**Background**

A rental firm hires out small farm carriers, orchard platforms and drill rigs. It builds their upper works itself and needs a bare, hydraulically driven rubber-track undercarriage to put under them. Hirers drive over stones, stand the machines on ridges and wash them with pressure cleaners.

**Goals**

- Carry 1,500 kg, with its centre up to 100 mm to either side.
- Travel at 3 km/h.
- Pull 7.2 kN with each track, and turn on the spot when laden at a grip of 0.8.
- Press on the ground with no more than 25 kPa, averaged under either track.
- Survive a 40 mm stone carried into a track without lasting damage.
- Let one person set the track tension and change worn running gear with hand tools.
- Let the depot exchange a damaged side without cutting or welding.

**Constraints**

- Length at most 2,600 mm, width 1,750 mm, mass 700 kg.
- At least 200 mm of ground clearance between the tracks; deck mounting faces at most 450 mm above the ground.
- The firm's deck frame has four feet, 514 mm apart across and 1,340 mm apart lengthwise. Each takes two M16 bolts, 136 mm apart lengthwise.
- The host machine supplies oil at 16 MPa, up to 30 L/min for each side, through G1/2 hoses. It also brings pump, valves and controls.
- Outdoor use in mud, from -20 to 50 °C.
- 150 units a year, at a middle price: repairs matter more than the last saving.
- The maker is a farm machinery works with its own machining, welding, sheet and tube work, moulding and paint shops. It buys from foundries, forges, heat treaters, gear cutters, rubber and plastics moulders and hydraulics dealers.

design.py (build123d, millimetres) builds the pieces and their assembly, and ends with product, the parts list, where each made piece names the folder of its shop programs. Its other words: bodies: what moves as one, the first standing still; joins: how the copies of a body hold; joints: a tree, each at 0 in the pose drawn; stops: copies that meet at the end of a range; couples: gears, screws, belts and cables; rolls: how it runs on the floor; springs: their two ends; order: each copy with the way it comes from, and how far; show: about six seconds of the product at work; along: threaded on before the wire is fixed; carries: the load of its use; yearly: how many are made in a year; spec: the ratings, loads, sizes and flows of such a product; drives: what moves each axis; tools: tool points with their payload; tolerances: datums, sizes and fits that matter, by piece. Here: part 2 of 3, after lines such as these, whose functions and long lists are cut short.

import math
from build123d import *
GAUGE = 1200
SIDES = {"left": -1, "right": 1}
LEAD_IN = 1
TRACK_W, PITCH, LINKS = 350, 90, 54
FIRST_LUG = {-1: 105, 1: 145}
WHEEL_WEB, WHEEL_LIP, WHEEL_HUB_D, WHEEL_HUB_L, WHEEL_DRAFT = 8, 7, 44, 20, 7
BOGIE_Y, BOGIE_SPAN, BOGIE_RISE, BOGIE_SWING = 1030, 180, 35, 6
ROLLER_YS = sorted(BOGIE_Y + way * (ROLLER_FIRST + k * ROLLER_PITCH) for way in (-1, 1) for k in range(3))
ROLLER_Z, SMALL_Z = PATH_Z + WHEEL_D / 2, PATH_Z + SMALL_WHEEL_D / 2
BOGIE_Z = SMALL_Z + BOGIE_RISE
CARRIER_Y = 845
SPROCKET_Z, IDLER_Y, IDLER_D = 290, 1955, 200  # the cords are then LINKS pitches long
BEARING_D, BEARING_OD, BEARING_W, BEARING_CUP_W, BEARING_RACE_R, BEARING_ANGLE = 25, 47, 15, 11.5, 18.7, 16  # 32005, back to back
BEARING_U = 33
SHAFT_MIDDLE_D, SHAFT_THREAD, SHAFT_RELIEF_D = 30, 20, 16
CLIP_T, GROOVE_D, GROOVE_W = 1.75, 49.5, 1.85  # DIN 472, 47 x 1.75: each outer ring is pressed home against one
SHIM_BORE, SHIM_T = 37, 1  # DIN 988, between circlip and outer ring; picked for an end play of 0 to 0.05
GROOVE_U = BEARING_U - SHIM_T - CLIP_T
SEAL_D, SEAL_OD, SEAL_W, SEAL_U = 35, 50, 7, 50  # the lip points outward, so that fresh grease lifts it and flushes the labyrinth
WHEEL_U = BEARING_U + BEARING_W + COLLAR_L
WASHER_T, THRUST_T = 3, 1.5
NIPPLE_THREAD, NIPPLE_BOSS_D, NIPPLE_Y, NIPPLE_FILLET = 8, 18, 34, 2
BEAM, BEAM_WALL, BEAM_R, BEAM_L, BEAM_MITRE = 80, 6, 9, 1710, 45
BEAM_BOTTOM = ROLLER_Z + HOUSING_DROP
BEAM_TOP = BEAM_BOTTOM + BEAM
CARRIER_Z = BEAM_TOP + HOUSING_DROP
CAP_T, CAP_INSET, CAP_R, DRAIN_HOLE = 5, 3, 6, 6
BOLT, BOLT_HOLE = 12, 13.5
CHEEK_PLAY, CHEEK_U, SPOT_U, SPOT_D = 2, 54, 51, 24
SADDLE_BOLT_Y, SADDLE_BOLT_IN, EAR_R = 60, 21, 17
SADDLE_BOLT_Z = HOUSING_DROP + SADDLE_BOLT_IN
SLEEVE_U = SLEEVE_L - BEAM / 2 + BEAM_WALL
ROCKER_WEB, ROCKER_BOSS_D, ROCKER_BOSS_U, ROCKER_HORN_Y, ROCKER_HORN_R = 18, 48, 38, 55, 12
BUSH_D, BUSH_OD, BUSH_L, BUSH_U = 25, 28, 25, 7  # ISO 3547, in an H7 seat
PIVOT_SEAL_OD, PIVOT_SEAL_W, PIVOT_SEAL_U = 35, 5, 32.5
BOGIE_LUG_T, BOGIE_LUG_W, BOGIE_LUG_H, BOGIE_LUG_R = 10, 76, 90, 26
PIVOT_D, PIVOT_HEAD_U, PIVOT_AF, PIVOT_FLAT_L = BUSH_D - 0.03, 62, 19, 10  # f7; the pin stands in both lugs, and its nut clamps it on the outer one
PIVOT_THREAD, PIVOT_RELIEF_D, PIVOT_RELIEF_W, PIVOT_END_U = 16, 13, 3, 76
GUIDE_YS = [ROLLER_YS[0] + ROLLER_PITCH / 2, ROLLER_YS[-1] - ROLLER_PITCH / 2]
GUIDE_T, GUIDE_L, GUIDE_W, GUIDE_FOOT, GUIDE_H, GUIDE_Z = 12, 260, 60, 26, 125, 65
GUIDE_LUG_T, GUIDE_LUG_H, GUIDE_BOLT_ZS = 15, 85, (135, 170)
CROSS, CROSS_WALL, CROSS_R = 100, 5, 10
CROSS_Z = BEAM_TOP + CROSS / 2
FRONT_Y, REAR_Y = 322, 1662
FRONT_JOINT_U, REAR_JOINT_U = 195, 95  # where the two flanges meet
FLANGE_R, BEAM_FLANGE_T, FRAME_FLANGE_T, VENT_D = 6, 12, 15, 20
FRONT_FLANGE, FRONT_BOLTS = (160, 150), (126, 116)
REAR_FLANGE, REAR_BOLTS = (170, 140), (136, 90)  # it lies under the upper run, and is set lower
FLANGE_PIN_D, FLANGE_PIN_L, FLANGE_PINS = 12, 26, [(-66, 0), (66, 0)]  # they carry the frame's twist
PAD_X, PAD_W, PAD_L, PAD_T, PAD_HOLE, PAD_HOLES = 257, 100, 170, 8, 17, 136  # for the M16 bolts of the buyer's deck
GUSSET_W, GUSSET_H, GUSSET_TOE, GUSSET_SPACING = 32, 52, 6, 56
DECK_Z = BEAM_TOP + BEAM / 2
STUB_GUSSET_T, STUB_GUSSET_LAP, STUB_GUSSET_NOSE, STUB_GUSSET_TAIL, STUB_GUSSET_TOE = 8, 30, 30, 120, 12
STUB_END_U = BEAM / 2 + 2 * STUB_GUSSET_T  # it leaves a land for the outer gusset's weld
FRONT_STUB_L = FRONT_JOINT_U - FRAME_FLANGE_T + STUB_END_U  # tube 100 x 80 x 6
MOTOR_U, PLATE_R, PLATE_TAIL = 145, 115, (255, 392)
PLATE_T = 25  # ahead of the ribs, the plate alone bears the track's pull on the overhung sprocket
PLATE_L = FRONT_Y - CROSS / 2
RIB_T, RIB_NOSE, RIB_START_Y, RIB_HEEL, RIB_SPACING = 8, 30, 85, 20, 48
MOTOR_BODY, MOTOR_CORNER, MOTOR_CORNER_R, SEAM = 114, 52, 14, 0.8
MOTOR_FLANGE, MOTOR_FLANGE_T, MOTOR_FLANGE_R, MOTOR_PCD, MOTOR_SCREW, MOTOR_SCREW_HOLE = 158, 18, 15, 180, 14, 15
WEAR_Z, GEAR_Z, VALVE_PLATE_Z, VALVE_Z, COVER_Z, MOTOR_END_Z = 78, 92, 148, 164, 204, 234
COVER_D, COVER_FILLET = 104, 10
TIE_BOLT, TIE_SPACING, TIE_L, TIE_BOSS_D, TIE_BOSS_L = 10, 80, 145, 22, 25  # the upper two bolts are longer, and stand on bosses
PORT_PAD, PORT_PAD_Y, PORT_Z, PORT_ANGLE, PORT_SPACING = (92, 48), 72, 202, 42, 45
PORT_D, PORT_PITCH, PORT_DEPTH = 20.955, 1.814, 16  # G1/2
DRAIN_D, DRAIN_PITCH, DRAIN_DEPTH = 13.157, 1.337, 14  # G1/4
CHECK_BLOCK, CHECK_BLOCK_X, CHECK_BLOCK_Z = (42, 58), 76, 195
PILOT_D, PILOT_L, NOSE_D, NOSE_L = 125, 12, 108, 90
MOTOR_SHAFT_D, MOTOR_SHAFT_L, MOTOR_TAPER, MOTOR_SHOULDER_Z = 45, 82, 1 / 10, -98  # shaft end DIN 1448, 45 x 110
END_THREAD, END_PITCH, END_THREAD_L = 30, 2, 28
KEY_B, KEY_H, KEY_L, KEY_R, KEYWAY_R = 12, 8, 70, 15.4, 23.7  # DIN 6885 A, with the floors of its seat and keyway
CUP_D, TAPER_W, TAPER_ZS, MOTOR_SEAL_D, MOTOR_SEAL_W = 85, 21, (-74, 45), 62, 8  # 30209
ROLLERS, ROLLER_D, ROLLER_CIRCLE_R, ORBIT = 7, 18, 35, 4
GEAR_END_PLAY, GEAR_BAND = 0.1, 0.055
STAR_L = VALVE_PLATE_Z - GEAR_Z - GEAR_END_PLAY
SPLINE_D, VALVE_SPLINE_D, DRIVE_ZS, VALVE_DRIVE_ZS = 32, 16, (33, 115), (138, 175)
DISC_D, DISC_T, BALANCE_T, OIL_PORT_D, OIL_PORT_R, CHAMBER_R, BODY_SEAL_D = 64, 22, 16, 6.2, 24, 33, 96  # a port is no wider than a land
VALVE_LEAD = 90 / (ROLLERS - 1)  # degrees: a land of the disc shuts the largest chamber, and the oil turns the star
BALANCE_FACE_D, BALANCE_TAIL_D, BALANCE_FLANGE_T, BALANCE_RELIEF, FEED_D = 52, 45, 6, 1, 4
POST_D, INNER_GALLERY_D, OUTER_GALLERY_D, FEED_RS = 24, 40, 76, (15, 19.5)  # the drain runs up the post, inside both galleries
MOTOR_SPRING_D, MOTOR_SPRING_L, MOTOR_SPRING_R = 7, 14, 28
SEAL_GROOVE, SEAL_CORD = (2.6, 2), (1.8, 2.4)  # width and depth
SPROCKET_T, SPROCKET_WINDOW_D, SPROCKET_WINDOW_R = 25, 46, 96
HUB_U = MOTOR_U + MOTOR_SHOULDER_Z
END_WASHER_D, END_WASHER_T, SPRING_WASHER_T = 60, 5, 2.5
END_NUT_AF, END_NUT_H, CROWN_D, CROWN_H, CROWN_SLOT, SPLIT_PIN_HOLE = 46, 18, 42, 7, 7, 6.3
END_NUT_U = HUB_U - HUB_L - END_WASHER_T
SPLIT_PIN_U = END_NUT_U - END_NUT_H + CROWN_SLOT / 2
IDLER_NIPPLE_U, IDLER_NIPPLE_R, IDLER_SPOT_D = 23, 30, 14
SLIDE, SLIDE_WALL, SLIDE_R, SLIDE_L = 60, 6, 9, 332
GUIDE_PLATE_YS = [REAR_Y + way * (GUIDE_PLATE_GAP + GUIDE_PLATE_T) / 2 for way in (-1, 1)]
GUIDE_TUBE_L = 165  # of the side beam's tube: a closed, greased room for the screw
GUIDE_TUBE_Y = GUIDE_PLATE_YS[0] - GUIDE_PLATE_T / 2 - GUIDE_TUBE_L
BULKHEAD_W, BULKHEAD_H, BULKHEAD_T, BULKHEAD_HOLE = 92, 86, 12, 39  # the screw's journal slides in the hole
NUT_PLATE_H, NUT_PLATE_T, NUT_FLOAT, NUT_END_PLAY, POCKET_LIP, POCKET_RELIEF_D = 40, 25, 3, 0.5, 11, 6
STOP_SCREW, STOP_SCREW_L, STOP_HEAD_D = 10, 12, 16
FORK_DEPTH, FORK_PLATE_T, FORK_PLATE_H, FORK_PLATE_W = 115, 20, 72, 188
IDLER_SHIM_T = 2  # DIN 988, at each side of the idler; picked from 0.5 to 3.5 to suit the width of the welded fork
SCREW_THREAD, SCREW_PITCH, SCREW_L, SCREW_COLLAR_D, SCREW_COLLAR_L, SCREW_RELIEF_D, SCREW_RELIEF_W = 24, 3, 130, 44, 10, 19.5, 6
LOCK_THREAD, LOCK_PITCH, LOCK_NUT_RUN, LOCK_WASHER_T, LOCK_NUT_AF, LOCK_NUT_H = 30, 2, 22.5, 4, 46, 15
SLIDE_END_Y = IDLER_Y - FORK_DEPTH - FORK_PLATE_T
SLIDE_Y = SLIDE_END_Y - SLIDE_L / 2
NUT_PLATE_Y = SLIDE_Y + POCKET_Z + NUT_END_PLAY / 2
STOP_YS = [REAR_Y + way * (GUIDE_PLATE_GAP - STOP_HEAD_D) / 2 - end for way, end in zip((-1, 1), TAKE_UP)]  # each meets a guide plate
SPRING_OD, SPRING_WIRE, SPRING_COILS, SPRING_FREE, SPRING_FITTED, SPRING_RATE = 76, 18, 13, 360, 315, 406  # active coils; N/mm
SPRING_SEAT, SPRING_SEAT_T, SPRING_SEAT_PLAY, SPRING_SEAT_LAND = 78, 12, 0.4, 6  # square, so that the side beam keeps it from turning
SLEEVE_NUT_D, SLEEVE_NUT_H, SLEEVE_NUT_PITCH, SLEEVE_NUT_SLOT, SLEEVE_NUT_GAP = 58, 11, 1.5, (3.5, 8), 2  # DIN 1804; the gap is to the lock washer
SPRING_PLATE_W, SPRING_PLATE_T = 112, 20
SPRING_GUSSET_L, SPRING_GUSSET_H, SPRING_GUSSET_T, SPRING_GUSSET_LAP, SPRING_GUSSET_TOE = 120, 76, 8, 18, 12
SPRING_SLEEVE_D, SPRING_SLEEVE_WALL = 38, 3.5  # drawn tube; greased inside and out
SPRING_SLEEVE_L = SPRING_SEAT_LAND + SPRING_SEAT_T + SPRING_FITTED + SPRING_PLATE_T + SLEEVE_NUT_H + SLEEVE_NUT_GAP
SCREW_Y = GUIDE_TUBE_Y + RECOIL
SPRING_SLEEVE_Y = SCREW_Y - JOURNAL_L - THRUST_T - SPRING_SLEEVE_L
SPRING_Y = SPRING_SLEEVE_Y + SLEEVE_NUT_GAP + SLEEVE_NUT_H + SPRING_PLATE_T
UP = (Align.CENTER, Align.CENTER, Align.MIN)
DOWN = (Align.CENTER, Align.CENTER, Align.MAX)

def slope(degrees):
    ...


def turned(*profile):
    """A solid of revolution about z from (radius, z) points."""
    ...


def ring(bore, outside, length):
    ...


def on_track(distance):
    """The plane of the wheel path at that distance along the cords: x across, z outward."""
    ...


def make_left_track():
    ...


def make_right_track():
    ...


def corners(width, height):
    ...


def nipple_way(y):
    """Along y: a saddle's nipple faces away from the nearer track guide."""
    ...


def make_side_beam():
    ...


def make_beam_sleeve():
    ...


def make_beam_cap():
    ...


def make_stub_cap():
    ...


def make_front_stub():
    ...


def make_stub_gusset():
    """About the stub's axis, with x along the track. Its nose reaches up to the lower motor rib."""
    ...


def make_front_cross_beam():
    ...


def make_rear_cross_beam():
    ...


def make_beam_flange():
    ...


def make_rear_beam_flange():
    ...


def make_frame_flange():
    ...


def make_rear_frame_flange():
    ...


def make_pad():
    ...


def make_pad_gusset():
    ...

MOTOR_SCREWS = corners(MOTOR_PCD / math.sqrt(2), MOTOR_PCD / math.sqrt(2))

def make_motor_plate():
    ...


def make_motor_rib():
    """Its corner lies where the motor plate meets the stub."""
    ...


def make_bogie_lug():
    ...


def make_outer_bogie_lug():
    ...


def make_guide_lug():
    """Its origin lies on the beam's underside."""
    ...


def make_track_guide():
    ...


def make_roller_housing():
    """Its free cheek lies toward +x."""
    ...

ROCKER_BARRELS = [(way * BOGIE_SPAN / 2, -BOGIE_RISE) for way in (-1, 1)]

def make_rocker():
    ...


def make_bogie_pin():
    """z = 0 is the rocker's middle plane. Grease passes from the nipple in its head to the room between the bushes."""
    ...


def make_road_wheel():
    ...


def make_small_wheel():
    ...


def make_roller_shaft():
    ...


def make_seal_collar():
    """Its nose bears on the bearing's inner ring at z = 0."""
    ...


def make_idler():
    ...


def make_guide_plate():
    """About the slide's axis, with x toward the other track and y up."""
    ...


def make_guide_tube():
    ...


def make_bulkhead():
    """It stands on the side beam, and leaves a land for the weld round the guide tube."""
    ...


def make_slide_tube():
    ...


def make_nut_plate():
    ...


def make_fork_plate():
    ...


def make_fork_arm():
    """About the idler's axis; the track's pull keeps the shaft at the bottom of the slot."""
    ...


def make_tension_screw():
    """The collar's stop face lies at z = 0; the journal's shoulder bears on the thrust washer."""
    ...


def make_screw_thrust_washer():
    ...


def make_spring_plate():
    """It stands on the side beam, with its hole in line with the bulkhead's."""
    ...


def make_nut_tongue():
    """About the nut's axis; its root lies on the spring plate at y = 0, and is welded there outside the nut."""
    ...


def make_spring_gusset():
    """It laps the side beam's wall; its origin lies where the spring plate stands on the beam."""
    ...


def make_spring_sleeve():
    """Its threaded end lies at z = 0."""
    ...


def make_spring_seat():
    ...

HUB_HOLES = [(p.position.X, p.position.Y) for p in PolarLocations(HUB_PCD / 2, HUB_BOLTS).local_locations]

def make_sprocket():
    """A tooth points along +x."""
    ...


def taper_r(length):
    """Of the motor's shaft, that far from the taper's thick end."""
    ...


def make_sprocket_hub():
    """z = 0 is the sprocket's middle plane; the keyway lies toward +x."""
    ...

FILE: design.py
def make_end_washer():
    with BuildPart() as washer:
        with BuildSketch():
            Circle(END_WASHER_D / 2)
            Circle((END_THREAD + 1) / 2, mode=Mode.SUBTRACT)
        extrude(amount=END_WASHER_T / 2, both=True)
    return washer.part


# ---------------------------------------------------------------- orbital motor, bought as one unit

TIE_SEATS = [(x, y, COVER_Z + TIE_BOSS_L * (y > 0)) for x, y in corners(TIE_SPACING, TIE_SPACING)]
PORTS = [(way * PORT_SPACING / 2 * math.cos(math.radians(PORT_ANGLE)), PORT_Z - way * PORT_SPACING / 2 * math.sin(math.radians(PORT_ANGLE))) for way in (-1, 1)]
BALANCE_Z = VALVE_Z + DISC_T
BALANCE_SEAL_Z = (BALANCE_FLANGE_T + BALANCE_T) / 2  # from the ring's face
SPRING_SEATS = [(0, way * MOTOR_SPRING_R, BALANCE_Z + BALANCE_FLANGE_T) for way in (-1, 1)]


def motor_slice(start, end, sealed=True):
    """One layer of the stack, with the tie bolts' holes and the groove of a body seal in its far face."""
    with BuildPart() as layer:
        with BuildSketch(Plane.XY.offset(start)) as section:
            with BuildLine():
                side = ThreePointArc((MOTOR_CORNER, -MOTOR_CORNER), (MOTOR_BODY / 2, 0), (MOTOR_CORNER, MOTOR_CORNER))
                add([side.rotate(Axis.Z, angle) for angle in (90, 180, 270)])
            make_face()
            fillet(section.vertices(), MOTOR_CORNER_R)
        extrude(amount=end - start)
        chamfer(layer.edges().group_by(Axis.Z)[0] + layer.edges().group_by(Axis.Z)[-1], SEAM)
        with Locations(*[(x, y, COVER_Z) for x, y, _ in TIE_SEATS]):
            Cylinder(TIE_BOLT / 2, TIE_L + 5, align=DOWN, mode=Mode.SUBTRACT)
        if sealed:
            width, depth = SEAL_GROOVE
            with Locations((0, 0, end - depth)):
                add(ring(BODY_SEAL_D - width, BODY_SEAL_D + width, depth), mode=Mode.SUBTRACT)
    return layer.part


def make_motor_bearing_housing():
    with BuildPart() as housing:
        with BuildSketch() as flange:
            RectangleRounded(MOTOR_FLANGE, MOTOR_FLANGE, MOTOR_FLANGE_R)
            with Locations(*MOTOR_SCREWS):
                Circle(MOTOR_SCREW_HOLE / 2, mode=Mode.SUBTRACT)
        extrude(amount=MOTOR_FLANGE_T)
        chamfer(housing.faces().sort_by(Axis.Z)[-1].outer_wire().edges(), 2)
        add(motor_slice(MOTOR_FLANGE_T / 2, WEAR_Z))
        pilot = PILOT_D / 2 - 0.03
        add(turned((0, 0), (pilot, 0), (pilot, LEAD_IN - PILOT_L), (pilot - LEAD_IN, -PILOT_L), (NOSE_D / 2, -PILOT_L),
                   (NOSE_D / 2, 8 - NOSE_L), (NOSE_D / 2 - 8, -NOSE_L), (0, -NOSE_L)))
        add(turned((0, -NOSE_L), (MOTOR_SEAL_D / 2, -NOSE_L), (MOTOR_SEAL_D / 2, TAPER_ZS[0]), (CUP_D / 2, TAPER_ZS[0]), (CUP_D / 2, WEAR_Z),
                   (0, WEAR_Z)), mode=Mode.SUBTRACT)
    return housing.part


def make_motor_wear_plate():
    with BuildPart() as part:
        add(motor_slice(WEAR_Z, GEAR_Z))
        with Locations((0, 0, TAPER_ZS[1] + TAPER_W)):  # the spigot preloads the bearings
            add(ring(CUP_D - 10, CUP_D, WEAR_Z - TAPER_ZS[1] - TAPER_W))
        Cylinder(SPLINE_D / 2 + 0.5, GEAR_Z, align=UP, mode=Mode.SUBTRACT)
    return part.part


def make_motor_gear_ring():
    with BuildPart() as part:
        add(motor_slice(GEAR_Z, VALVE_PLATE_Z))
        with BuildSketch():
            Circle(ROLLER_CIRCLE_R + ORBIT / 2)
            with PolarLocations(ROLLER_CIRCLE_R, ROLLERS):
                Circle(ROLLER_D / 2)
        extrude(amount=VALVE_PLATE_Z, mode=Mode.SUBTRACT)
    return part.part


def make_motor_roller():
    with BuildPart() as roller:
        Cylinder(ROLLER_D / 2, STAR_L, align=UP)
    return roller.part


def make_motor_star():
    """Six lobes on a trochoid; it sits ORBIT off the axis toward +x."""
    outline = []
    for step in range(120):
        a = step * math.tau / 120
        centre = Vector(ROLLER_CIRCLE_R * math.cos(a) - ORBIT * math.cos(ROLLERS * a), ROLLER_CIRCLE_R * math.sin(a) - ORBIT * math.sin(ROLLERS * a))
        normal = Vector(ROLLER_CIRCLE_R * math.cos(a) - ROLLERS * ORBIT * math.cos(ROLLERS * a),
                        ROLLER_CIRCLE_R * math.sin(a) - ROLLERS * ORBIT * math.sin(ROLLERS * a))
        outline.append(centre - normal.normalized() * (ROLLER_D / 2 + 0.05))
    with BuildPart() as star:
        with BuildSketch(Plane.XY.offset(GEAR_Z + GEAR_END_PLAY / 2)):
            with BuildLine():
                Spline(*outline, periodic=True)
            make_face()
            Circle(SPLINE_D / 2, mode=Mode.SUBTRACT)
        extrude(amount=STAR_L)
    return star.part


def wobbling_drive(start, end, start_d, end_d, crown):
    """A link with a crowned spline at each end."""
    length, waist = (Vector(end) - Vector(start)).length, 0.39 * min(start_d, end_d)
    ends = [[(d / 2 - 0.9, z - crown), (d / 2 - 0.04, z), (d / 2 - 0.9, z + crown)] for d, z in ((start_d, 0), (end_d, length))]  # no teeth
    link = turned((0, -crown), *ends[0], (waist, crown + 3), (waist, length - crown - 3), *ends[1], (0, length + crown))
    with BuildPart() as drive:
        with Locations(Plane(start, (0, 1, 0), Vector(end) - Vector(start))):
            add(link)
    return drive.part


def make_motor_main_drive():
    return wobbling_drive((0, 0, DRIVE_ZS[0]), (ORBIT, 0, DRIVE_ZS[1]), SPLINE_D, SPLINE_D, 15)


def make_motor_valve_drive():
    return wobbling_drive((ORBIT, 0, VALVE_DRIVE_ZS[0]), (0, 0, VALVE_DRIVE_ZS[1]), SPLINE_D, VALVE_SPLINE_D, 5.7)


def make_motor_valve_plate():
    """Seven slanting ports lead from the disc valve out to the chambers between the rollers."""
    with BuildPart() as port:
        for r, z in ((CHAMBER_R, VALVE_PLATE_Z), (OIL_PORT_R, VALVE_Z)):
            with BuildSketch(Plane.XY.offset(z)), Locations((r, 0)):
                Circle(OIL_PORT_D / 2)
        loft()
    with BuildPart() as part:
        add(motor_slice(VALVE_PLATE_Z, VALVE_Z))
        Cylinder(VALVE_SPLINE_D / 2 + ORBIT + 1, VALVE_Z, align=UP, mode=Mode.SUBTRACT)
        with PolarLocations(0, ROLLERS, 180 / ROLLERS):
            add(port.part, mode=Mode.SUBTRACT)
    return part.part


def make_motor_disc_valve():
    """Its twelve ports lead in turn to the gallery round it and to the balance ring's groove behind it; its bore is part of the drained case."""
    with BuildPart() as feed:
        for r, z in ((OIL_PORT_R, VALVE_Z + DISC_T / 2), (sum(FEED_RS) / 2, BALANCE_Z)):
            with BuildSketch(Plane.XY.offset(z)), Locations((r, 0)):
                Circle((FEED_RS[1] - FEED_RS[0]) / 2)
        loft()
    with BuildPart() as valve:
        with Locations((0, 0, VALVE_Z)):
            add(ring(VALVE_SPLINE_D, DISC_D, DISC_T))
            with PolarLocations(OIL_PORT_R, 2 * (ROLLERS - 1), VALVE_LEAD):
                Cylinder(OIL_PORT_D / 2, DISC_T - 4, align=UP, mode=Mode.SUBTRACT)
        with Locations((0, 0, VALVE_Z + DISC_T / 2)), PolarLocations(DISC_D / 2, ROLLERS - 1, VALVE_LEAD):
            Box(2 * (DISC_D / 2 - OIL_PORT_R), OIL_PORT_D - 2, OIL_PORT_D, mode=Mode.SUBTRACT)
        with PolarLocations(0, ROLLERS - 1, VALVE_LEAD + 180 / (ROLLERS - 1)):
            add(feed.part, mode=Mode.SUBTRACT)
    return valve.part


def make_motor_balance_ring():
    """Its outer seal parts the two ports, and its inner seal parts them from the drain."""
    width, depth = SEAL_GROOVE
    bore, face, flange, tail = POST_D / 2, BALANCE_FACE_D / 2, DISC_D / 2, BALANCE_TAIL_D / 2
    with BuildPart() as part:
        add(turned((bore, 0), (face, 0), (face, BALANCE_RELIEF), (flange, BALANCE_RELIEF), (flange, BALANCE_FLANGE_T), (tail, BALANCE_FLANGE_T),
                   (tail, BALANCE_T), (bore, BALANCE_T)))
        add(ring(2 * FEED_RS[0], 2 * FEED_RS[1], 3), mode=Mode.SUBTRACT)
        with PolarLocations(sum(FEED_RS) / 2, 2 * (ROLLERS - 1)):
            Cylinder(FEED_D / 2, BALANCE_T, align=UP, mode=Mode.SUBTRACT)
        with Locations((0, 0, BALANCE_SEAL_Z - width / 2)):
            add([ring(POST_D, POST_D + 2 * depth, width), ring(BALANCE_TAIL_D - 2 * depth, BALANCE_TAIL_D, width)], mode=Mode.SUBTRACT)
    return part.part


def make_motor_inner_seal():
    floor = POST_D + 2 * SEAL_GROOVE[1]
    return ring(floor - 2 * SEAL_CORD[1], floor, SEAL_CORD[0])


def make_motor_outer_seal():
    floor = BALANCE_TAIL_D - 2 * SEAL_GROOVE[1]
    return ring(floor, floor + 2 * SEAL_CORD[1], SEAL_CORD[0])


def make_motor_balance_spring():
    return ring(MOTOR_SPRING_D - 2, MOTOR_SPRING_D, MOTOR_SPRING_L)


def make_motor_valve_housing():
    """The port nearer the flange opens into the outer gallery, and the other into the inner one, behind the balance ring."""
    bore, post, inner, outer = BALANCE_TAIL_D / 2, POST_D / 2, INNER_GALLERY_D / 2, OUTER_GALLERY_D / 2
    step, seat, floor = BALANCE_Z + BALANCE_FLANGE_T + 2, BALANCE_Z + BALANCE_T + 2, MOTOR_END_Z - DRAIN_DEPTH
    with BuildPart() as housing:
        add(motor_slice(VALVE_Z, COVER_Z, sealed=False))
        with Locations((0, 0, COVER_Z)):
            Cylinder(COVER_D / 2, MOTOR_END_Z - COVER_Z, align=UP)
        fillet(housing.edges().sort_by(Axis.Z)[-1], COVER_FILLET)
        with Locations(*[(x, y, z) for x, y, z in TIE_SEATS if y > 0]):
            Cylinder(TIE_BOSS_D / 2, TIE_BOSS_L, align=DOWN)
        with BuildSketch(Plane((0, PORT_PAD_Y, PORT_Z), (1, 0, 0), (0, 1, 0))):
            RectangleRounded(*PORT_PAD, 9, rotation=PORT_ANGLE)
        extrude(amount=-28)
        with BuildSketch(Plane((CHECK_BLOCK_X, 0, CHECK_BLOCK_Z), (0, 1, 0), (1, 0, 0))):
            RectangleRounded(*CHECK_BLOCK, 5)
        extrude(amount=-31)
        chamfer(housing.edges().group_by(Axis.X)[-1] + housing.edges().group_by(Axis.Y)[-1], 2)
        split(bisect_by=Plane.XY.offset(VALVE_Z))
        with Locations(*TIE_SEATS):
            Cylinder(TIE_BOSS_D / 2 - 1, MOTOR_END_Z - COVER_Z, align=UP, mode=Mode.SUBTRACT)
            Cylinder(TIE_BOLT / 2, TIE_L, align=DOWN, mode=Mode.SUBTRACT)
        add(turned((0, VALVE_Z), (outer, VALVE_Z), (outer, step), (bore, step), (bore, seat), (inner, seat), (inner, floor), (post, floor),
                   (post, BALANCE_Z + 2), (0, BALANCE_Z + 2)), mode=Mode.SUBTRACT)
        with Locations((0, 0, MOTOR_END_Z)):
            CounterBoreHole(3, DRAIN_D / 2, DRAIN_DEPTH, MOTOR_END_Z - BALANCE_Z)
        with Locations(*SPRING_SEATS):
            Cylinder(MOTOR_SPRING_D / 2 + 0.2, MOTOR_SPRING_L, align=UP, mode=Mode.SUBTRACT)
        for (x, z), end in zip(PORTS, (post - 4, DISC_D / 2 - 1)):
            with Locations(Plane((x, PORT_PAD_Y, z), (1, 0, 0), (0, 1, 0))):
                CounterBoreHole(6, PORT_D / 2, PORT_DEPTH, PORT_PAD_Y - end)
        with Locations(Plane((CHECK_BLOCK_X - 11, CHECK_BLOCK[0] / 2, CHECK_BLOCK_Z - 15), (1, 0, 0), (0, 1, 0))):
            CounterBoreHole(3, 6, 1.5, 6)  # the check valve's plug
    return housing.part


def make_motor_shaft():
    """Its keyway lies toward +x."""
    r, thread, step, back = MOTOR_SHAFT_D / 2, END_THREAD / 2, MOTOR_SHOULDER_Z - MOTOR_SHAFT_L, TAPER_ZS[1] + TAPER_W + 4
    end = step - END_THREAD_L
    with BuildPart() as shaft:
        add(turned((0, end), (thread - LEAD_IN, end), (thread, end + LEAD_IN), (thread, step), (taper_r(MOTOR_SHAFT_L), step), (r, MOTOR_SHOULDER_Z),
                   (r, TAPER_ZS[0] + TAPER_W), (r + 5, TAPER_ZS[0] + TAPER_W), (r + 5, TAPER_ZS[1]), (r, TAPER_ZS[1]), (r, back),
                   (SPLINE_D / 2, back), (SPLINE_D / 2, DRIVE_ZS[0] - 16), (0, DRIVE_ZS[0] - 16)))
        with BuildSketch(Plane.YZ.offset(KEY_R)), Locations((0, step + MOTOR_SHAFT_L / 2)):
            SlotOverall(KEY_L, KEY_B, rotation=90)
        extrude(amount=KEY_H, mode=Mode.SUBTRACT)
        with Locations((0, 0, SPLIT_PIN_U - MOTOR_U)):
            Cylinder(SPLIT_PIN_HOLE / 2, CROWN_D, rotation=(0, 90, 0), mode=Mode.SUBTRACT)
    return shaft.part


def make_motor_bearing_cone():
    """With its rollers; the small end lies at z = 1."""
    r = MOTOR_SHAFT_D / 2
    return turned((r, 1), (CUP_D / 2 - 9, 1), (CUP_D / 2 - 4, TAPER_W - 2), (r + 6, TAPER_W), (r, TAPER_W))


def make_motor_bearing_cup():
    return turned((CUP_D / 2 - 9.2, 0), (CUP_D / 2, 0), (CUP_D / 2, TAPER_W - 5), (CUP_D / 2 - 4.75, TAPER_W - 5))


def make_motor_shaft_seal():
    return lip_seal(MOTOR_SHAFT_D, MOTOR_SEAL_D, MOTOR_SEAL_W, dust_lip=True)


def make_motor_body_seal():
    return ring(BODY_SEAL_D - SEAL_CORD[0], BODY_SEAL_D + SEAL_CORD[0], SEAL_CORD[1])


def make_motor_tie_bolt():
    return hexagon_bolt(TIE_BOLT, TIE_L + TIE_BOSS_L, 14, 10)


def make_motor_short_tie_bolt():
    return hexagon_bolt(TIE_BOLT, TIE_L, 14, 10)


def plug(thread, length, collar, across, height):
    with BuildPart() as part:
        add(turned((0, -length), (thread / 2, -length), (thread / 2, 0), (collar / 2, 0), (collar / 2, height / 3), (0, height / 3)))
        add(hexagon(across, height))
    return part.part


def make_motor_port_plug():
    return plug(PORT_D, PORT_DEPTH - 2, 34, 27, 7)


def make_motor_drain_plug():
    return plug(DRAIN_D, DRAIN_DEPTH - 2, 18, 13, 6)


# ---------------------------------------------------------------- standard parts

def hexagon(across, height):
    with BuildPart() as part:
        with BuildSketch():
            RegularPolygon(across / 2, 6, major_radius=False)
        extrude(amount=height)
        corner, edge = across / math.sqrt(3) + 0.01, 0.062 * across
        add(turned((0, 0), (across / 2, 0), (corner, edge), (corner, height - edge), (across / 2, height), (0, height)), mode=Mode.INTERSECT)
    return part.part


def shank(d, length):
    return turned((0, 0), (d / 2, 0), (d / 2, 0.6 - length), (d / 2 - 0.6, -length), (0, -length))


def hexagon_bolt(d, length, across=18, head=7.5):
    with BuildPart() as bolt:
        add(hexagon(across, head))
        add(shank(d, length))
    return bolt.part


def cap_screw(d, length, head, key):
    with BuildPart() as screw:
        add(turned((0, 0), (head / 2, 0), (head / 2, 0.9 * d), (head / 2 - 0.1 * d, d), (0, d)))
        add(shank(d, length))
        with BuildSketch(Plane.XY.offset(d)):
            RegularPolygon(key / 2, 6, major_radius=False)
        extrude(amount=-0.55 * d, mode=Mode.SUBTRACT)
    return screw.part


def nut(d, across, height, insert=0):
    with BuildPart() as part:
        add(hexagon(across, height))
        if insert:
            with Locations((0, 0, height)):
                Cone(0.47 * across, 0.4 * across, insert, align=UP)
        Cylinder(d / 2, height + insert, align=UP, mode=Mode.SUBTRACT)
    return part.part


def make_castle_nut():
    with BuildPart() as part:
        add(hexagon(END_NUT_AF, END_NUT_H - CROWN_H))
        Cylinder(CROWN_D / 2, END_NUT_H, align=UP)
        Cylinder(END_THREAD / 2, END_NUT_H, align=UP, mode=Mode.SUBTRACT)
        with Locations((0, 0, END_NUT_H)), PolarLocations(CROWN_D / 2, 6):
            Box(CROWN_D / 2, CROWN_SLOT, CROWN_H, align=DOWN, mode=Mode.SUBTRACT)
    return part.part


def make_sleeve_nut():
    depth, width = SLEEVE_NUT_SLOT
    with BuildPart() as part:
        add(ring(SPRING_SLEEVE_D, SLEEVE_NUT_D, SLEEVE_NUT_H))
        with PolarLocations(SLEEVE_NUT_D / 2, 4):
            Box(2 * depth, width, SLEEVE_NUT_H, align=UP, mode=Mode.SUBTRACT)
    return part.part


def make_recoil_spring():
    return ring(SPRING_OD - 2 * SPRING_WIRE, SPRING_OD, SPRING_FITTED)


def make_split_pin():
    """ISO 1234: its eye stands on z = 0, and its legs are bent back round the nut's crown."""
    r, bend, tail = SPLIT_PIN_HOLE / 2 - 0.25, -CROWN_D - 8.2, 21
    with BuildPart() as pin:
        with BuildLine(Plane.XZ) as leg:
            FilletPolyline((0, r), (0, bend), (tail * math.cos(math.pi / 6), bend + tail / 2), radius=2 * r)
        with BuildSketch(Plane.XY.offset(r)) as section:
            Circle(r)
            split(bisect_by=Plane.YZ)
        sweep(section.sketch, path=leg.line)
        mirror(about=Plane.YZ)
        with Locations((0, 0, 1.6 * r)):
            Torus(1.5 * r, 0.55 * r, rotation=(90, 0, 0))
    return pin.part


def lip_seal(shaft, outside, width, dust_lip=False):
    """Its closed side lies at z = 0."""
    r, room = shaft / 2, (outside - shaft) / 2
    case = [(0.93, 0), (1, 0.1), (1, 0.9), (0.93, 1), (0.76, 1), (0.72, 0.95), (0.72, 0.28)]
    lips = [(0.3, 0.28), (0.25, 0.42), (0.4, 0.62), (0.36, 0.88), (0.23, 0.95), (0, 0.72), (0.2, 0.28), *[(0.2, 0.18), (0, 0.1), (0, 0.04)] * dust_lip, (0.22, 0)]
    return turned(*[(r + a * room, b * width) for a, b in case], *[(r + a * width, b * width) for a, b in lips])


def make_oil_seal():
    return lip_seal(SEAL_D, SEAL_OD, SEAL_W)


def make_bogie_seal():
    return lip_seal(BUSH_D, PIVOT_SEAL_OD, PIVOT_SEAL_W)


def raceway(z):
    return BEARING_RACE_R + z * slope(BEARING_ANGLE), z


def make_bearing_inner_ring():
    """Its small end lies at z = 0; rollers and cage are one cone with it"""
    r, front, back = BEARING_D / 2, 2, BEARING_W - 3
    rollers = [(a - 0.03, z) for a, z in (raceway(front), raceway(back))]
    return turned((r, 0), (r + 2.5, 0), (r + 2.5, front), *rollers, (r + 6, back), (r + 6, BEARING_W), (r, BEARING_W))


def make_bearing_outer_ring():
    return turned(raceway(0), (BEARING_OD / 2, 0), (BEARING_OD / 2, BEARING_CUP_W), raceway(BEARING_CUP_W))


def make_circlip():
    r, width, lug, gap = GROOVE_D / 2, 4.4, 6.4, 7.3
    with BuildPart() as clip:
        with BuildSketch():
            Circle(r)
            with Locations((0, -0.2 * width)):
                Circle(r - 0.8 * width, mode=Mode.SUBTRACT)
            with Locations(*[(way * (gap + lug) / 2, 0.5 * lug + 1.2 - r) for way in (-1, 1)]):
                Circle(lug / 2)
                Circle(1.25, mode=Mode.SUBTRACT)
            Circle(r, mode=Mode.INTERSECT)
            Rectangle(gap + 0.4, 2 * r, align=(Align.CENTER, Align.MAX), mode=Mode.SUBTRACT)
        extrude(amount=CLIP_T)
    return clip.part


def make_grease_nipple():
    with BuildPart() as nipple:
        add(shank(NIPPLE_THREAD, 5.5))
        with BuildSketch():
            RegularPolygon(9 / 2, 6, major_radius=False, rotation=30)
        extrude(amount=3)
        add(turned((0, 3), (3, 3), (2.45, 4.4), (2.45, 5.8), (3.25, 6.8), (3.25, 7.9), (1.6, 10.5), (1, 10.5), (1, 10), (0, 10.4)))
        with Locations((0, 0, 3)):
            Cylinder(1.25, 8.5, align=DOWN, mode=Mode.SUBTRACT)
    return nipple.part


def make_bogie_bush():
    bore, r = BUSH_D / 2, BUSH_OD / 2
    return turned((bore, 0), (r - 0.4, 0), (r, 1), (r, BUSH_L - 1), (r - 0.4, BUSH_L), (bore, BUSH_L))


def make_key():
    with BuildPart() as key:
        with BuildSketch():
            SlotOverall(KEY_L, KEY_B)
        extrude(amount=KEY_H)
    return key.part


def make_flange_pin():
    """ISO 8752, as it sits in its hole."""
    with BuildPart() as pin:
        Cylinder(FLANGE_PIN_D / 2, FLANGE_PIN_L, align=DOWN)
        chamfer(pin.edges().filter_by(GeomType.CIRCLE), 1.25)
        Cylinder(FLANGE_PIN_D / 2 - 2.5, FLANGE_PIN_L, align=DOWN, mode=Mode.SUBTRACT)
        Box(1.4, FLANGE_PIN_D, FLANGE_PIN_L, align=(Align.CENTER, Align.MAX, Align.MAX), mode=Mode.SUBTRACT)
    return pin.part


def make_spring_washer():
    with BuildPart() as washer:
        add(ring(13.1, 21.1, SPRING_WASHER_T))
        with Locations(Location((10, 0, SPRING_WASHER_T / 2), (30, 0, 0))):
            Box(10, 0.6, 10, mode=Mode.SUBTRACT)
    return washer.part


# ---------------------------------------------------------------- places

def at(side, u, y, z):
    return Vector(side * (GAUGE / 2 - u), y, z)


def facing(side, u, y, z, way=1):
    """A piece's z points toward the other track (way = 1) or away from it, and its y up."""
    return Location(Plane(at(side, u, y, z), (0, -side * way, 0), (-side * way, 0, 0)))


def upright(side, u, y, z):
    """A plate that stands along the track: its x is the product's y."""
    return Location(Plane(at(side, u, y, z), (0, 1, 0), (1, 0, 0)))


def across(side, y):
    """A plate that stands across the track, about the tensioner's axis: its x points toward the other track, and its y up."""
    return Location(Plane(at(side, 0, y, DECK_Z), (-side, 0, 0), (0, side, 0)))


def lengthwise(side, y):
    """On the tensioner's axis: z along the track, x away from the other track."""
    return Location(Plane(at(side, 0, y, DECK_Z), (side, 0, 0), (0, 1, 0)))

BOTH, WAYS = list(SIDES.values()), (1, -1)
ROAD_AXLES = [(side, y, ROLLER_Z) for side in BOTH for y in ROLLER_YS]
CARRIER_AXLES = [(side, CARRIER_Y, CARRIER_Z) for side in BOTH]
BOGIE_AXLES = [(side, BOGIE_Y + y, BOGIE_Z + z) for side in BOTH for y, z in ROCKER_BARRELS]
IDLER_AXLES = [(side, IDLER_Y, CROSS_Z) for side in BOTH]
AXLES = ROAD_AXLES + CARRIER_AXLES + BOGIE_AXLES + IDLER_AXLES
PIVOTS = [(side, BOGIE_Y, BOGIE_Z) for side in BOTH]
FRONT_JOINTS = [(side, FRONT_JOINT_U, FRONT_Y, CROSS_Z) for side in BOTH]
REAR_JOINTS = [(side, REAR_JOINT_U, REAR_Y, DECK_Z) for side in BOTH]
JOINTS = FRONT_JOINTS + REAR_JOINTS
PADS = [(side * PAD_X, y) for y in (FRONT_Y, REAR_Y) for side in BOTH]


def at_both_ends(u, axles=AXLES):
    return [facing(side, way * u, y, z, way) for side, y, z in axles for way in WAYS]


def under_nuts(more):
    """At both ends of every shaft, that far outside its wheel or fork arm."""
    u = WHEEL_U + WHEEL_HUB_L + more
    return at_both_ends(u, AXLES[:-len(IDLER_AXLES)]) + at_both_ends(u + IDLER_SHIM_T, IDLER_AXLES)


def saddle_place(side, y, z):
    """The carrier's saddle is upside down."""
    return Pos(at(side, 0, y, z)) * Rot(0, 180 * (z > BEAM_TOP), 0) * Rot(0, 0, 90 - 90 * nipple_way(y))


def motor_place(side):
    return facing(side, MOTOR_U, 0, SPROCKET_Z)


def sprocket_place(side, u=0):
    """Turned so that a tooth stands in a slot of the track."""
    slot = on_track(FIRST_LUG[side] - 2.5 * PITCH).origin
    return Location(Plane(at(side, u, 0, SPROCKET_Z), (0, slot.Y, slot.Z - SPROCKET_Z), (-side, 0, 0)))


if __name__ == "__main__":
    side_beam, beam_sleeve, beam_cap, stub_cap, front_stub = make_side_beam(), make_beam_sleeve(), make_beam_cap(), make_stub_cap(), make_front_stub()
    frame_flange, rear_frame_flange, beam_flange, rear_beam_flange = make_frame_flange(), make_rear_frame_flange(), make_beam_flange(), make_rear_beam_flange()
    pad, pad_gusset, motor_plate, motor_rib, stub_gusset = make_pad(), make_pad_gusset(), make_motor_plate(), make_motor_rib(), make_stub_gusset()
    bogie_lug, outer_bogie_lug, guide_lug, track_guide = make_bogie_lug(), make_outer_bogie_lug(), make_guide_lug(), make_track_guide()
    guide_plate, guide_tube, bulkhead = make_guide_plate(), make_guide_tube(), make_bulkhead()
    housing, rocker, bogie_pin, bogie_bush, bogie_seal = make_roller_housing(), make_rocker(), make_bogie_pin(), make_bogie_bush(), make_bogie_seal()
    road_wheel, small_wheel, roller_shaft, seal_collar = make_road_wheel(), make_small_wheel(), make_roller_shaft(), make_seal_collar()
    inner_ring, outer_ring, circlip, oil_seal, nipple = make_bearing_inner_ring(), make_bearing_outer_ring(), make_circlip(), make_oil_seal(), make_grease_nipple()
    idler, slide_tube, nut_plate, fork_plate = make_idler(), make_slide_tube(), make_nut_plate(), make_fork_plate()
    fork_arm, idler_shim, tension_screw = make_fork_arm(), ring(25, 35, IDLER_SHIM_T), make_tension_screw()
    spring_plate, spring_gusset, spring_sleeve, spring_seat = make_spring_plate(), make_spring_gusset(), make_spring_sleeve(), make_spring_seat()
    recoil_spring, sleeve_nut, nut_tongue = make_recoil_spring(), make_sleeve_nut(), make_nut_tongue()
    sprocket, sprocket_hub, end_washer, key = make_sprocket(), make_sprocket_hub(), make_end_washer(), make_key()
    bearing_housing, wear_plate, gear_ring, motor_roller = make_motor_bearing_housing(), make_motor_wear_plate(), make_motor_gear_ring(), make_motor_roller()
    star, main_drive, valve_drive, valve_plate = make_motor_star(), make_motor_main_drive(), make_motor_valve_drive(), make_motor_valve_plate()
    disc_valve, balance_ring, balance_spring = make_motor_disc_valve(), make_motor_balance_ring(), make_motor_balance_spring()
    valve_housing, motor_shaft, cone, cup = make_motor_valve_housing(), make_motor_shaft(), make_motor_bearing_cone(), make_motor_bearing_cup()
    shaft_seal, body_seal, inner_seal, outer_seal = make_motor_shaft_seal(), make_motor_body_seal(), make_motor_inner_seal(), make_motor_outer_seal()
    tie_bolt, short_tie_bolt, port_plug, drain_plug = make_motor_tie_bolt(), make_motor_short_tie_bolt(), make_motor_port_plug(), make_motor_drain_plug()
    saddle_bolt, guide_bolt, long_bolt, short_bolt = (hexagon_bolt(BOLT, length) for length in (130, 45, 40, 30))
    motor_screw, stop_screw = cap_screw(MOTOR_SCREW, 35, 21, 12), cap_screw(STOP_SCREW, STOP_SCREW_L, STOP_HEAD_D, 8)
    nut_m12, nut_m16, nut_m20 = nut(BOLT, 18, 10.8, 3.6), nut(PIVOT_THREAD, 24, 14.8, 4.8), nut(SHAFT_THREAD, 30, 18, 6)
    lock_nut, castle_nut, split_pin = nut(LOCK_THREAD, LOCK_NUT_AF, LOCK_NUT_H), make_castle_nut(), make_split_pin()
    washer_m16, washer_m20, lock_washer = ring(17, 30, WASHER_T), ring(21, 37, WASHER_T), ring(31, 56, LOCK_WASHER_T)
    bogie_thrust, screw_thrust, bearing_shim = ring(26, 44, THRUST_T), make_screw_thrust_washer(), ring(SHIM_BORE, BEARING_OD - 0.1, SHIM_T)
    spring_washer, flange_pin = make_spring_washer(), make_flange_pin()

    beam_z, lug_u = BEAM_BOTTOM + BEAM / 2, BEAM / 2 + BOGIE_LUG_T
    cap_y = BEAM_L / 2 - BEAM / 2 * slope(BEAM_MITRE)
    saddles = [saddle_place(*axle) for axle in ROAD_AXLES + CARRIER_AXLES]
    saddle_bolts = [(side, y + way * SADDLE_BOLT_Y, z + math.copysign(SADDLE_BOLT_Z, beam_z - z), -side * round(place.x_axis.direction.X))
                    for (side, y, z), place in zip(AXLES, saddles) for way in WAYS]  # the last number is 1 where the free cheek lies inboard
    guide_bolts = [(side, y, z) for side in BOTH for y in GUIDE_YS for z in GUIDE_BOLT_ZS]
    flange_bolts = [facing(side, u + BEAM_FLANGE_T, y + a, z + b) for ends, bolts in ((FRONT_JOINTS, FRONT_BOLTS), (REAR_JOINTS, REAR_BOLTS))
                    for side, u, y, z in ends for a, b in corners(*bolts)]
    hub_bolts = [sprocket_place(side, -SPROCKET_T / 2) * Pos(*hole) * Rot(180, 0, 0) for side in BOTH for hole in HUB_HOLES]
    motors = [motor_place(side) for side in BOTH]
    tapers = [motor * place for motor in motors for place in (Pos(0, 0, TAPER_ZS[0]), Pos(0, 0, TAPER_ZS[1] + TAPER_W) * Rot(180, 0, 0))]
    on_washer, in_groove = Pos(0, 0, SPRING_WASHER_T), Pos(0, 0, BALANCE_Z + BALANCE_SEAL_Z - SEAL_CORD[0] / 2)

    assembly = Compound(children=[
        *[Pos(at(s, 0, BOGIE_Y, beam_z)) * side_beam for s in BOTH],  # Side beam
        *[Pos(at(s, 0, BOGIE_Y + w * cap_y, beam_z)) * Rot(w * (BEAM_MITRE - 90), 0, 0) * Pos(0, 0, CAP_T / 2) * beam_cap for s in BOTH for w in WAYS],  # Beam cap
        *[facing(s, FRONT_STUB_L / 2 - STUB_END_U, FRONT_Y, DECK_Z) * front_stub for s in BOTH],  # Front stub
        *[facing(s, -STUB_END_U - CAP_T / 2, FRONT_Y, DECK_Z) * stub_cap for s in BOTH],  # Stub cap
        *[upright(s, w * (BEAM + STUB_GUSSET_T) / 2, FRONT_Y, DECK_Z) * stub_gusset for s in BOTH for w in WAYS],  # Stub gusset
        *[facing(s, u - FRAME_FLANGE_T / 2, y, z) * frame_flange for s, u, y, z in FRONT_JOINTS],  # Frame flange
        *[facing(s, u - FRAME_FLANGE_T / 2, y, z) * rear_frame_flange for s, u, y, z in REAR_JOINTS],  # Rear frame flange
        *[upright(s, MOTOR_U - PLATE_T / 2, 0, SPROCKET_Z) * motor_plate for s in BOTH],  # Motor plate
        *[Pos(at(s, MOTOR_U - PLATE_T, PLATE_L, DECK_Z + w * RIB_SPACING / 2)) * Rot(0, 90 - 90 * s, 0) * motor_rib for s in BOTH for w in WAYS],  # Motor rib
        *[upright(s, lug_u - BOGIE_LUG_T / 2, y, z) * bogie_lug for s, y, z in PIVOTS],  # Bogie lug
        *[upright(s, BOGIE_LUG_T / 2 - lug_u, y, z) * outer_bogie_lug for s, y, z in PIVOTS],  # Outer bogie lug
        *[upright(s, -(GUIDE_T + GUIDE_LUG_T) / 2, y, BEAM_BOTTOM) * guide_lug for s in BOTH for y in GUIDE_YS],  # Guide lug
        *[across(s, y) * guide_plate for s in BOTH for y in GUIDE_PLATE_YS],  # Guide plate
        *[lengthwise(s, GUIDE_TUBE_Y + GUIDE_TUBE_L / 2) * guide_tube for s in BOTH],  # Guide tube
        *[across(s, GUIDE_TUBE_Y - BULKHEAD_T / 2) * Pos(0, (BULKHEAD_H - BEAM) / 2) * bulkhead for s in BOTH],  # Bulkhead
        *[across(s, SPRING_Y - SPRING_PLATE_T / 2) * Pos(0, (BULKHEAD_H - BEAM) / 2) * spring_plate for s in BOTH],  # Spring plate
        *[upright(s, w * (BEAM + SPRING_GUSSET_T) / 2, SPRING_Y, BEAM_TOP) * spring_gusset for s in BOTH for w in WAYS],  # Spring gusset
        *[Pos(at(s, 0, SPRING_Y - SPRING_PLATE_T, DECK_Z)) * nut_tongue for s in BOTH],  # Nut tongue
        Location((0, FRONT_Y, CROSS_Z), (0, 90, 0)) * make_front_cross_beam(),  # Front cross beam-1
        Location((0, REAR_Y, CROSS_Z), (0, 90, 0)) * make_rear_cross_beam(),  # Rear cross beam-1
        *[facing(s, u + BEAM_FLANGE_T / 2, y, z) * beam_flange for s, u, y, z in FRONT_JOINTS],  # Beam flange
        *[facing(s, u + BEAM_FLANGE_T / 2, y, z) * rear_beam_flange for s, u, y, z in REAR_JOINTS],  # Rear beam flange
        *[Pos(x, y, BEAM_TOP + CROSS + PAD_T / 2) * pad for x, y in PADS],  # Pad
        *[Pos(x + a, y + b, BEAM_TOP + CROSS) * Rot(0, 0, math.copysign(90, b)) * Rot(90, 0, 0) * pad_gusset for x, y in PADS for a, b in corners(GUSSET_SPACING, CROSS)],  # Pad gusset
        *[place * on_washer * short_bolt for place in flange_bolts],  # Flange bolt
        *[facing(s, u + BEAM_FLANGE_T, y + a, z + b) * flange_pin for s, u, y, z in JOINTS for a, b in FLANGE_PINS],  # Flange pin
        *[place * spring_washer for place in flange_bolts + hub_bolts],  # Spring washer
        *[place * housing for place in saddles[:len(ROAD_AXLES)]],  # Roller housing
        *[place * housing for place in saddles[len(ROAD_AXLES):]],  # Carrier housing
        *[facing(s, free * SLEEVE_U, y, z, -free) * beam_sleeve for s, y, z, free in saddle_bolts],  # Beam sleeve
        *[facing(s, SLEEVE_U if free > 0 else SPOT_U, y, z) * saddle_bolt for s, y, z, free in saddle_bolts],  # Saddle bolt
        *[facing(s, -SPOT_U if free > 0 else -SLEEVE_U, y, z, -1) * nut_m12 for s, y, z, free in saddle_bolts],  # Saddle nut
        *[upright(s, 0, y, z) * rocker for s, y, z in PIVOTS],  # Rocker
        *[place * bogie_bush for place in at_both_ends(BUSH_U, PIVOTS)],  # Bogie bush
        *[place * bogie_seal for place in at_both_ends(PIVOT_SEAL_U, PIVOTS)],  # Bogie seal
        *[place * bogie_thrust for place in at_both_ends(ROCKER_BOSS_U, PIVOTS)],  # Bogie thrust washer
        *[facing(s, 0, y, z) * bogie_pin for s, y, z in PIVOTS],  # Bogie pin
        *[facing(s, -lug_u, y, z, -1) * washer_m16 for s, y, z in PIVOTS],  # Bogie washer
        *[facing(s, -lug_u - WASHER_T, y, z, -1) * nut_m16 for s, y, z in PIVOTS],  # Bogie nut
        *[place * Pos(0, NIPPLE_Y, 0) * Rot(-90, 0, 0) * nipple for place in saddles],  # Grease nipple
        *[Pos(at(s, 0, y + math.copysign(NIPPLE_Y, y - BOGIE_Y), z)) * Rot(math.copysign(90, BOGIE_Y - y), 0, 0) * nipple for s, y, z in BOGIE_AXLES],  # Grease nipple
        *[Pos(at(s, -IDLER_NIPPLE_U, y, z + IDLER_NIPPLE_R)) * nipple for s, y, z in IDLER_AXLES],  # Grease nipple
        *[facing(s, PIVOT_HEAD_U, y, z) * nipple for s, y, z in PIVOTS],  # Grease nipple
        *[facing(s, -BEAM / 2, GUIDE_TUBE_Y + GUIDE_TUBE_L / 2, DECK_Z, -1) * nipple for s in BOTH],  # Grease nipple
        *[facing(s, 0, y, z) * roller_shaft for s, y, z in AXLES],  # Roller shaft
        *[place * inner_ring for place in at_both_ends(BEARING_U)],  # Bearing inner ring
        *[place * outer_ring for place in at_both_ends(BEARING_U)],  # Bearing outer ring
        *[place * bearing_shim for place in at_both_ends(BEARING_U - SHIM_T)],  # Bearing shim
        *[place * circlip for place in at_both_ends(GROOVE_U)],  # Circlip
        *[place * oil_seal for place in at_both_ends(SEAL_U)],  # Oil seal
        *[place * seal_collar for place in at_both_ends(BEARING_U + BEARING_W)],  # Seal collar
        *[place * road_wheel for place in at_both_ends(WHEEL_U, ROAD_AXLES)],  # Road wheel
        *[place * small_wheel for place in at_both_ends(WHEEL_U, CARRIER_AXLES + BOGIE_AXLES)],  # Small wheel
        *[place * washer_m20 for place in under_nuts(0)],  # Shaft washer
        *[place * nut_m20 for place in under_nuts(WASHER_T)],  # Shaft nut
        *[upright(s, 0, y, GUIDE_Z) * track_guide for s in BOTH for y in GUIDE_YS],  # Track guide
        *[facing(s, GUIDE_T / 2, y, z) * guide_bolt for s, y, z in guide_bolts],  # Guide bolt
        *[facing(s, -GUIDE_T / 2 - GUIDE_LUG_T, y, z, -1) * nut_m12 for s, y, z in guide_bolts],  # Guide nut
        *[facing(s, 0, y, z, -1) * idler for s, y, z in IDLER_AXLES],  # Idler
        *[place * idler_shim for place in at_both_ends(WHEEL_U, IDLER_AXLES)],  # Idler shim
        *[lengthwise(s, SLIDE_Y) * slide_tube for s in BOTH],  # Slide tube
        *[lengthwise(s, NUT_PLATE_Y) * nut_plate for s in BOTH],  # Nut plate
        *[lengthwise(s, SLIDE_END_Y + FORK_PLATE_T / 2) * fork_plate for s in BOTH],  # Fork plate
        *[upright(s, w * (WHEEL_U + IDLER_SHIM_T + WHEEL_HUB_L / 2), y, z) * fork_arm for s, y, z in IDLER_AXLES for w in WAYS],  # Fork arm
        *[facing(s, -SLIDE / 2, y, DECK_Z, -1) * stop_screw for s in BOTH for y in STOP_YS],  # Stop screw, thread lock
        *[lengthwise(s, SCREW_Y) * tension_screw for s in BOTH],  # Tension screw
        *[lengthwise(s, SPRING_SLEEVE_Y + SPRING_SLEEVE_L) * screw_thrust for s in BOTH],  # Screw thrust washer
        *[lengthwise(s, SPRING_SLEEVE_Y) * spring_sleeve for s in BOTH],  # Spring sleeve
        *[lengthwise(s, SPRING_Y + SPRING_FITTED + SPRING_SEAT_T / 2) * spring_seat for s in BOTH],  # Spring seat
        *[lengthwise(s, SPRING_Y) * recoil_spring for s in BOTH],  # Recoil spring
        *[lengthwise(s, SPRING_SLEEVE_Y + SLEEVE_NUT_GAP) * sleeve_nut for s in BOTH],  # Sleeve nut, thread lock
        *[lengthwise(s, SPRING_SLEEVE_Y) * Rot(180, 0, 0) * lock_washer for s in BOTH],  # Lock washer
        *[lengthwise(s, SPRING_SLEEVE_Y - LOCK_WASHER_T) * Rot(180, 0, 0) * lock_nut for s in BOTH],  # Lock nut
        *[sprocket_place(s) * sprocket for s in BOTH],  # Sprocket
        *[sprocket_place(s) * sprocket_hub for s in BOTH],  # Sprocket hub
        *[place * on_washer * long_bolt for place in hub_bolts],  # Sprocket bolt
        *[sprocket_place(s, END_NUT_U + END_WASHER_T / 2) * end_washer for s in BOTH],  # End washer
        *[sprocket_place(s, END_NUT_U) * Rot(180, 0, 0) * castle_nut for s in BOTH],  # End nut
        *[sprocket_place(s, SPLIT_PIN_U) * Rot(90, 0, 0) * Rot(0, 90, 0) * Pos(0, 0, CROWN_D / 2) * split_pin for s in BOTH],  # Split pin
        *[sprocket_place(s, HUB_U - MOTOR_SHAFT_L / 2) * Pos(KEY_R, 0, 0) * Rot(0, 90, 0) * key for s in BOTH],  # Key
        *[motor * Pos(x, y, MOTOR_FLANGE_T) * motor_screw for motor in motors for x, y in MOTOR_SCREWS],  # Motor screw, thread lock
        *[motor * bearing_housing for motor in motors],  # Motor bearing housing
        *[motor * wear_plate for motor in motors],  # Motor wear plate
        *[motor * gear_ring for motor in motors],  # Motor gear ring
        *[motor * valve_plate for motor in motors],  # Motor valve plate
        *[motor * valve_housing for motor in motors],  # Motor valve housing
        *[motor * Rot(0, 0, k * 360 / ROLLERS) * Pos(ROLLER_CIRCLE_R, 0, GEAR_Z) * motor_roller for motor in motors for k in range(ROLLERS)],  # Motor roller
        *[motor * Pos(ORBIT, 0, 0) * star for motor in motors],  # Motor star
        *[motor * main_drive for motor in motors],  # Motor main drive
        *[motor * valve_drive for motor in motors],  # Motor valve drive
        *[motor * disc_valve for motor in motors],  # Motor disc valve
        *[motor * Pos(0, 0, BALANCE_Z) * balance_ring for motor in motors],  # Motor balance ring
        *[motor * in_groove * inner_seal for motor in motors],  # Motor inner seal
        *[motor * in_groove * outer_seal for motor in motors],  # Motor outer seal
        *[motor * Pos(*seat) * balance_spring for motor in motors for seat in SPRING_SEATS],  # Motor balance spring
        *[sprocket_place(s, MOTOR_U) * motor_shaft for s in BOTH],  # Motor shaft
        *[place * cone for place in tapers],  # Motor bearing cone
        *[place * cup for place in tapers],  # Motor bearing cup
        *[motor * Pos(0, 0, 2 - NOSE_L) * shaft_seal for motor in motors],  # Motor shaft seal
        *[motor * Pos(0, 0, z - SEAL_GROOVE[1]) * body_seal for motor in motors for z in (WEAR_Z, GEAR_Z, VALVE_PLATE_Z, VALVE_Z)],  # Motor body seal
        *[motor * Pos(x, y, z) * tie_bolt for motor in motors for x, y, z in TIE_SEATS if y > 0],  # Motor tie bolt
        *[motor * Pos(x, y, z) * short_tie_bolt for motor in motors for x, y, z in TIE_SEATS if y < 0],  # Motor short tie bolt
        *[motor * Pos(x, PORT_PAD_Y, z) * Rot(-90, 0, 0) * port_plug for motor in motors for x, z in PORTS],  # Motor port plug
        *[motor * Pos(0, 0, MOTOR_END_Z) * drain_plug for motor in motors],  # Motor drain plug
        Pos(-GAUGE / 2, 0, 0) * make_left_track(),  # Left track-1
        Pos(GAUGE / 2, 0, 0) * make_right_track(),  # Right track-1
    ])


# ---------------------------------------------------------------- product

def copies(piece, index, each=1):
    """The names of the copies that belong to one side, axle or joint, where each has that many."""
    return [f"{piece}-{index * each + k + 1}" for k in range(each)]


def one(piece, index):
    return f"{piece}-{index + 1}"


def made(name, material, finish, folder=None, **more):
    return {name: {"folder": folder or name.lower().replace(" ", "_"), "material": material, "finish": finish, **more}}


def thread(d, pitch, start, end, male=False):
    return {"male": male, "d": d, "pitch": pitch, "from": start, "to": end}


def bought(name, material, finish, grams, **more):
    return {"bought": name, "material": material, "finish": finish, "grams": grams, **more}


def motor_part(material, finish, grams, **more):
    return bought(MOTOR, material, finish, grams, **more)


def put(names, way=None, distance=0):
    return {"put": names, "from": way, "travel": distance} if way else {"put": names}


def hinge(name, on, point, axis=(1, 0, 0), **more):
    return {"name": name, "type": "hinge", "on": on, "moves": name, "at": list(point), "axis": list(axis), **more}


MOTOR = "cycloidal (orbital) hydraulic wheel motor, disc valve, 500 cm3/r, 16 MPa, 1140 N m, taper shaft 45, ports G1/2"
MOTOR_TORQUE, PEAK_TORQUE, PAYLOAD_KG = 1140, 1430, 1500
BEARING = "taper roller bearing 32005, 25 x 47 x 15"
SLACKEN = 180  # degrees of the lock nut
S355, C45, CASE_STEEL, IRON, BRONZE = "structural steel S355", "steel C45", "case-hardening steel 16MnCr5", "ductile iron", "phosphor bronze"
DARK, GREY, RED, OLIVE, BLUE = "#33383a paint", "#56606e paint", "#5a1a17 paint", "#302e27 paint", "#3f8fe6 paint"
SIDE_FRAME = ["Side beam", "Beam cap", "Front stub", "Stub cap", "Motor plate", "Motor rib", "Bogie lug", "Outer bogie lug", "Guide lug", "Guide plate",
              "Guide tube", "Bulkhead", "Rear frame flange", "Stub gusset", "Spring plate", "Spring gusset", "Nut tongue"]
FORK = {"Slide tube": 1, "Nut plate": 1, "Fork plate": 1, "Fork arm": 2}
MOTOR_CASE = {"Motor bearing housing": 1, "Motor wear plate": 1, "Motor gear ring": 1, "Motor valve plate": 1, "Motor valve housing": 1,
              "Motor roller": ROLLERS, "Motor balance ring": 1, "Motor balance spring": 2, "Motor bearing cup": 2, "Motor shaft seal": 1,
              "Motor body seal": 4, "Motor inner seal": 1, "Motor outer seal": 1, "Motor tie bolt": 2, "Motor short tie bolt": 2, "Motor port plug": 2,
              "Motor drain plug": 1}
MOTOR_MOVING = {"Motor shaft": 1, "Motor bearing cone": 2, "Motor main drive": 1, "Motor valve drive": 1, "Motor star": 1, "Motor disc valve": 1}
WITH_SHAFT = {"Roller shaft": 1, "Bearing inner ring": 2, "Seal collar": 2, "Shaft washer": 2, "Shaft nut": 2}
WITH_BARREL = {"Bearing outer ring": 2, "Bearing shim": 2, "Circlip": 2, "Oil seal": 2, "Grease nipple": 1}


def all_of(kit, index):
    return [name for piece, each in kit.items() for name in copies(piece, index, each)]


pieces = {
    **{name: entry for piece in [*SIDE_FRAME, *FORK] for name, entry in made(piece, S355, DARK).items()},
    **{name: entry for piece in ("Frame flange", "Front cross beam", "Rear cross beam", "Beam flange", "Rear beam flange", "Pad", "Pad gusset")
       for name, entry in made(piece, S355, GREY).items()},
    **made("Motor plate", S355, DARK, threads=[thread(MOTOR_SCREW, 2, [x, y, -PLATE_T / 2], [x, y, PLATE_T / 2]) for x, y in MOTOR_SCREWS]),
    **made("Nut plate", S355, "zinc steel", threads=[thread(SCREW_THREAD, SCREW_PITCH, [0, 0, -NUT_PLATE_T / 2], [0, 0, NUT_PLATE_T / 2])]),
    **made("Tension screw", C45, "zinc steel",
           threads=[thread(SCREW_THREAD, SCREW_PITCH, [0, 0, SCREW_COLLAR_L + SCREW_RELIEF_W], [0, 0, SCREW_L], male=True)]),
    **made("Spring sleeve", S355, DARK), **made("Spring seat", S355, DARK), **made("Screw thrust washer", BRONZE, "bronze"),
    **made("Beam sleeve", S355, "zinc steel"),
    **made("Roller housing", IRON, RED), **made("Carrier housing", IRON, DARK, "roller_housing"), **made("Rocker", IRON, RED), **made("Idler", IRON, OLIVE),
    **made("Road wheel", C45, OLIVE), **made("Small wheel", C45, OLIVE), **made("Track guide", "wear steel 450 HB", DARK),
    **made("Roller shaft", "alloy steel 42CrMo4", "bright steel"),  # from quenched and tempered bar
    **made("Seal collar", CASE_STEEL, "bright steel"), **made("Bogie pin", CASE_STEEL, "bright steel"),
    **made("Sprocket", "wear steel 450 HB", "grey paint"), **made("Sprocket hub", C45, DARK), **made("End washer", S355, "zinc steel"),
    **{name: {"bought": "endless rubber track 350 x 90 x 54, with steel cores and cords", "material": "rubber NR", "finish": "#2e2c2e rubber",
              "grams": 84000} for name in ("Left track", "Right track")},
    "Bearing inner ring": bought(BEARING, "bearing steel 100Cr6", "ground steel", 74),
    "Bearing outer ring": bought(BEARING, "bearing steel 100Cr6", "ground steel", 36),
    "Bearing shim": bought("shim ring 37 x 47 x 1, steel, DIN 988", "steel", "bright steel", 5),
    "Idler shim": bought("shim ring 25 x 35 x 2, steel, DIN 988", "steel", "bright steel", 7),
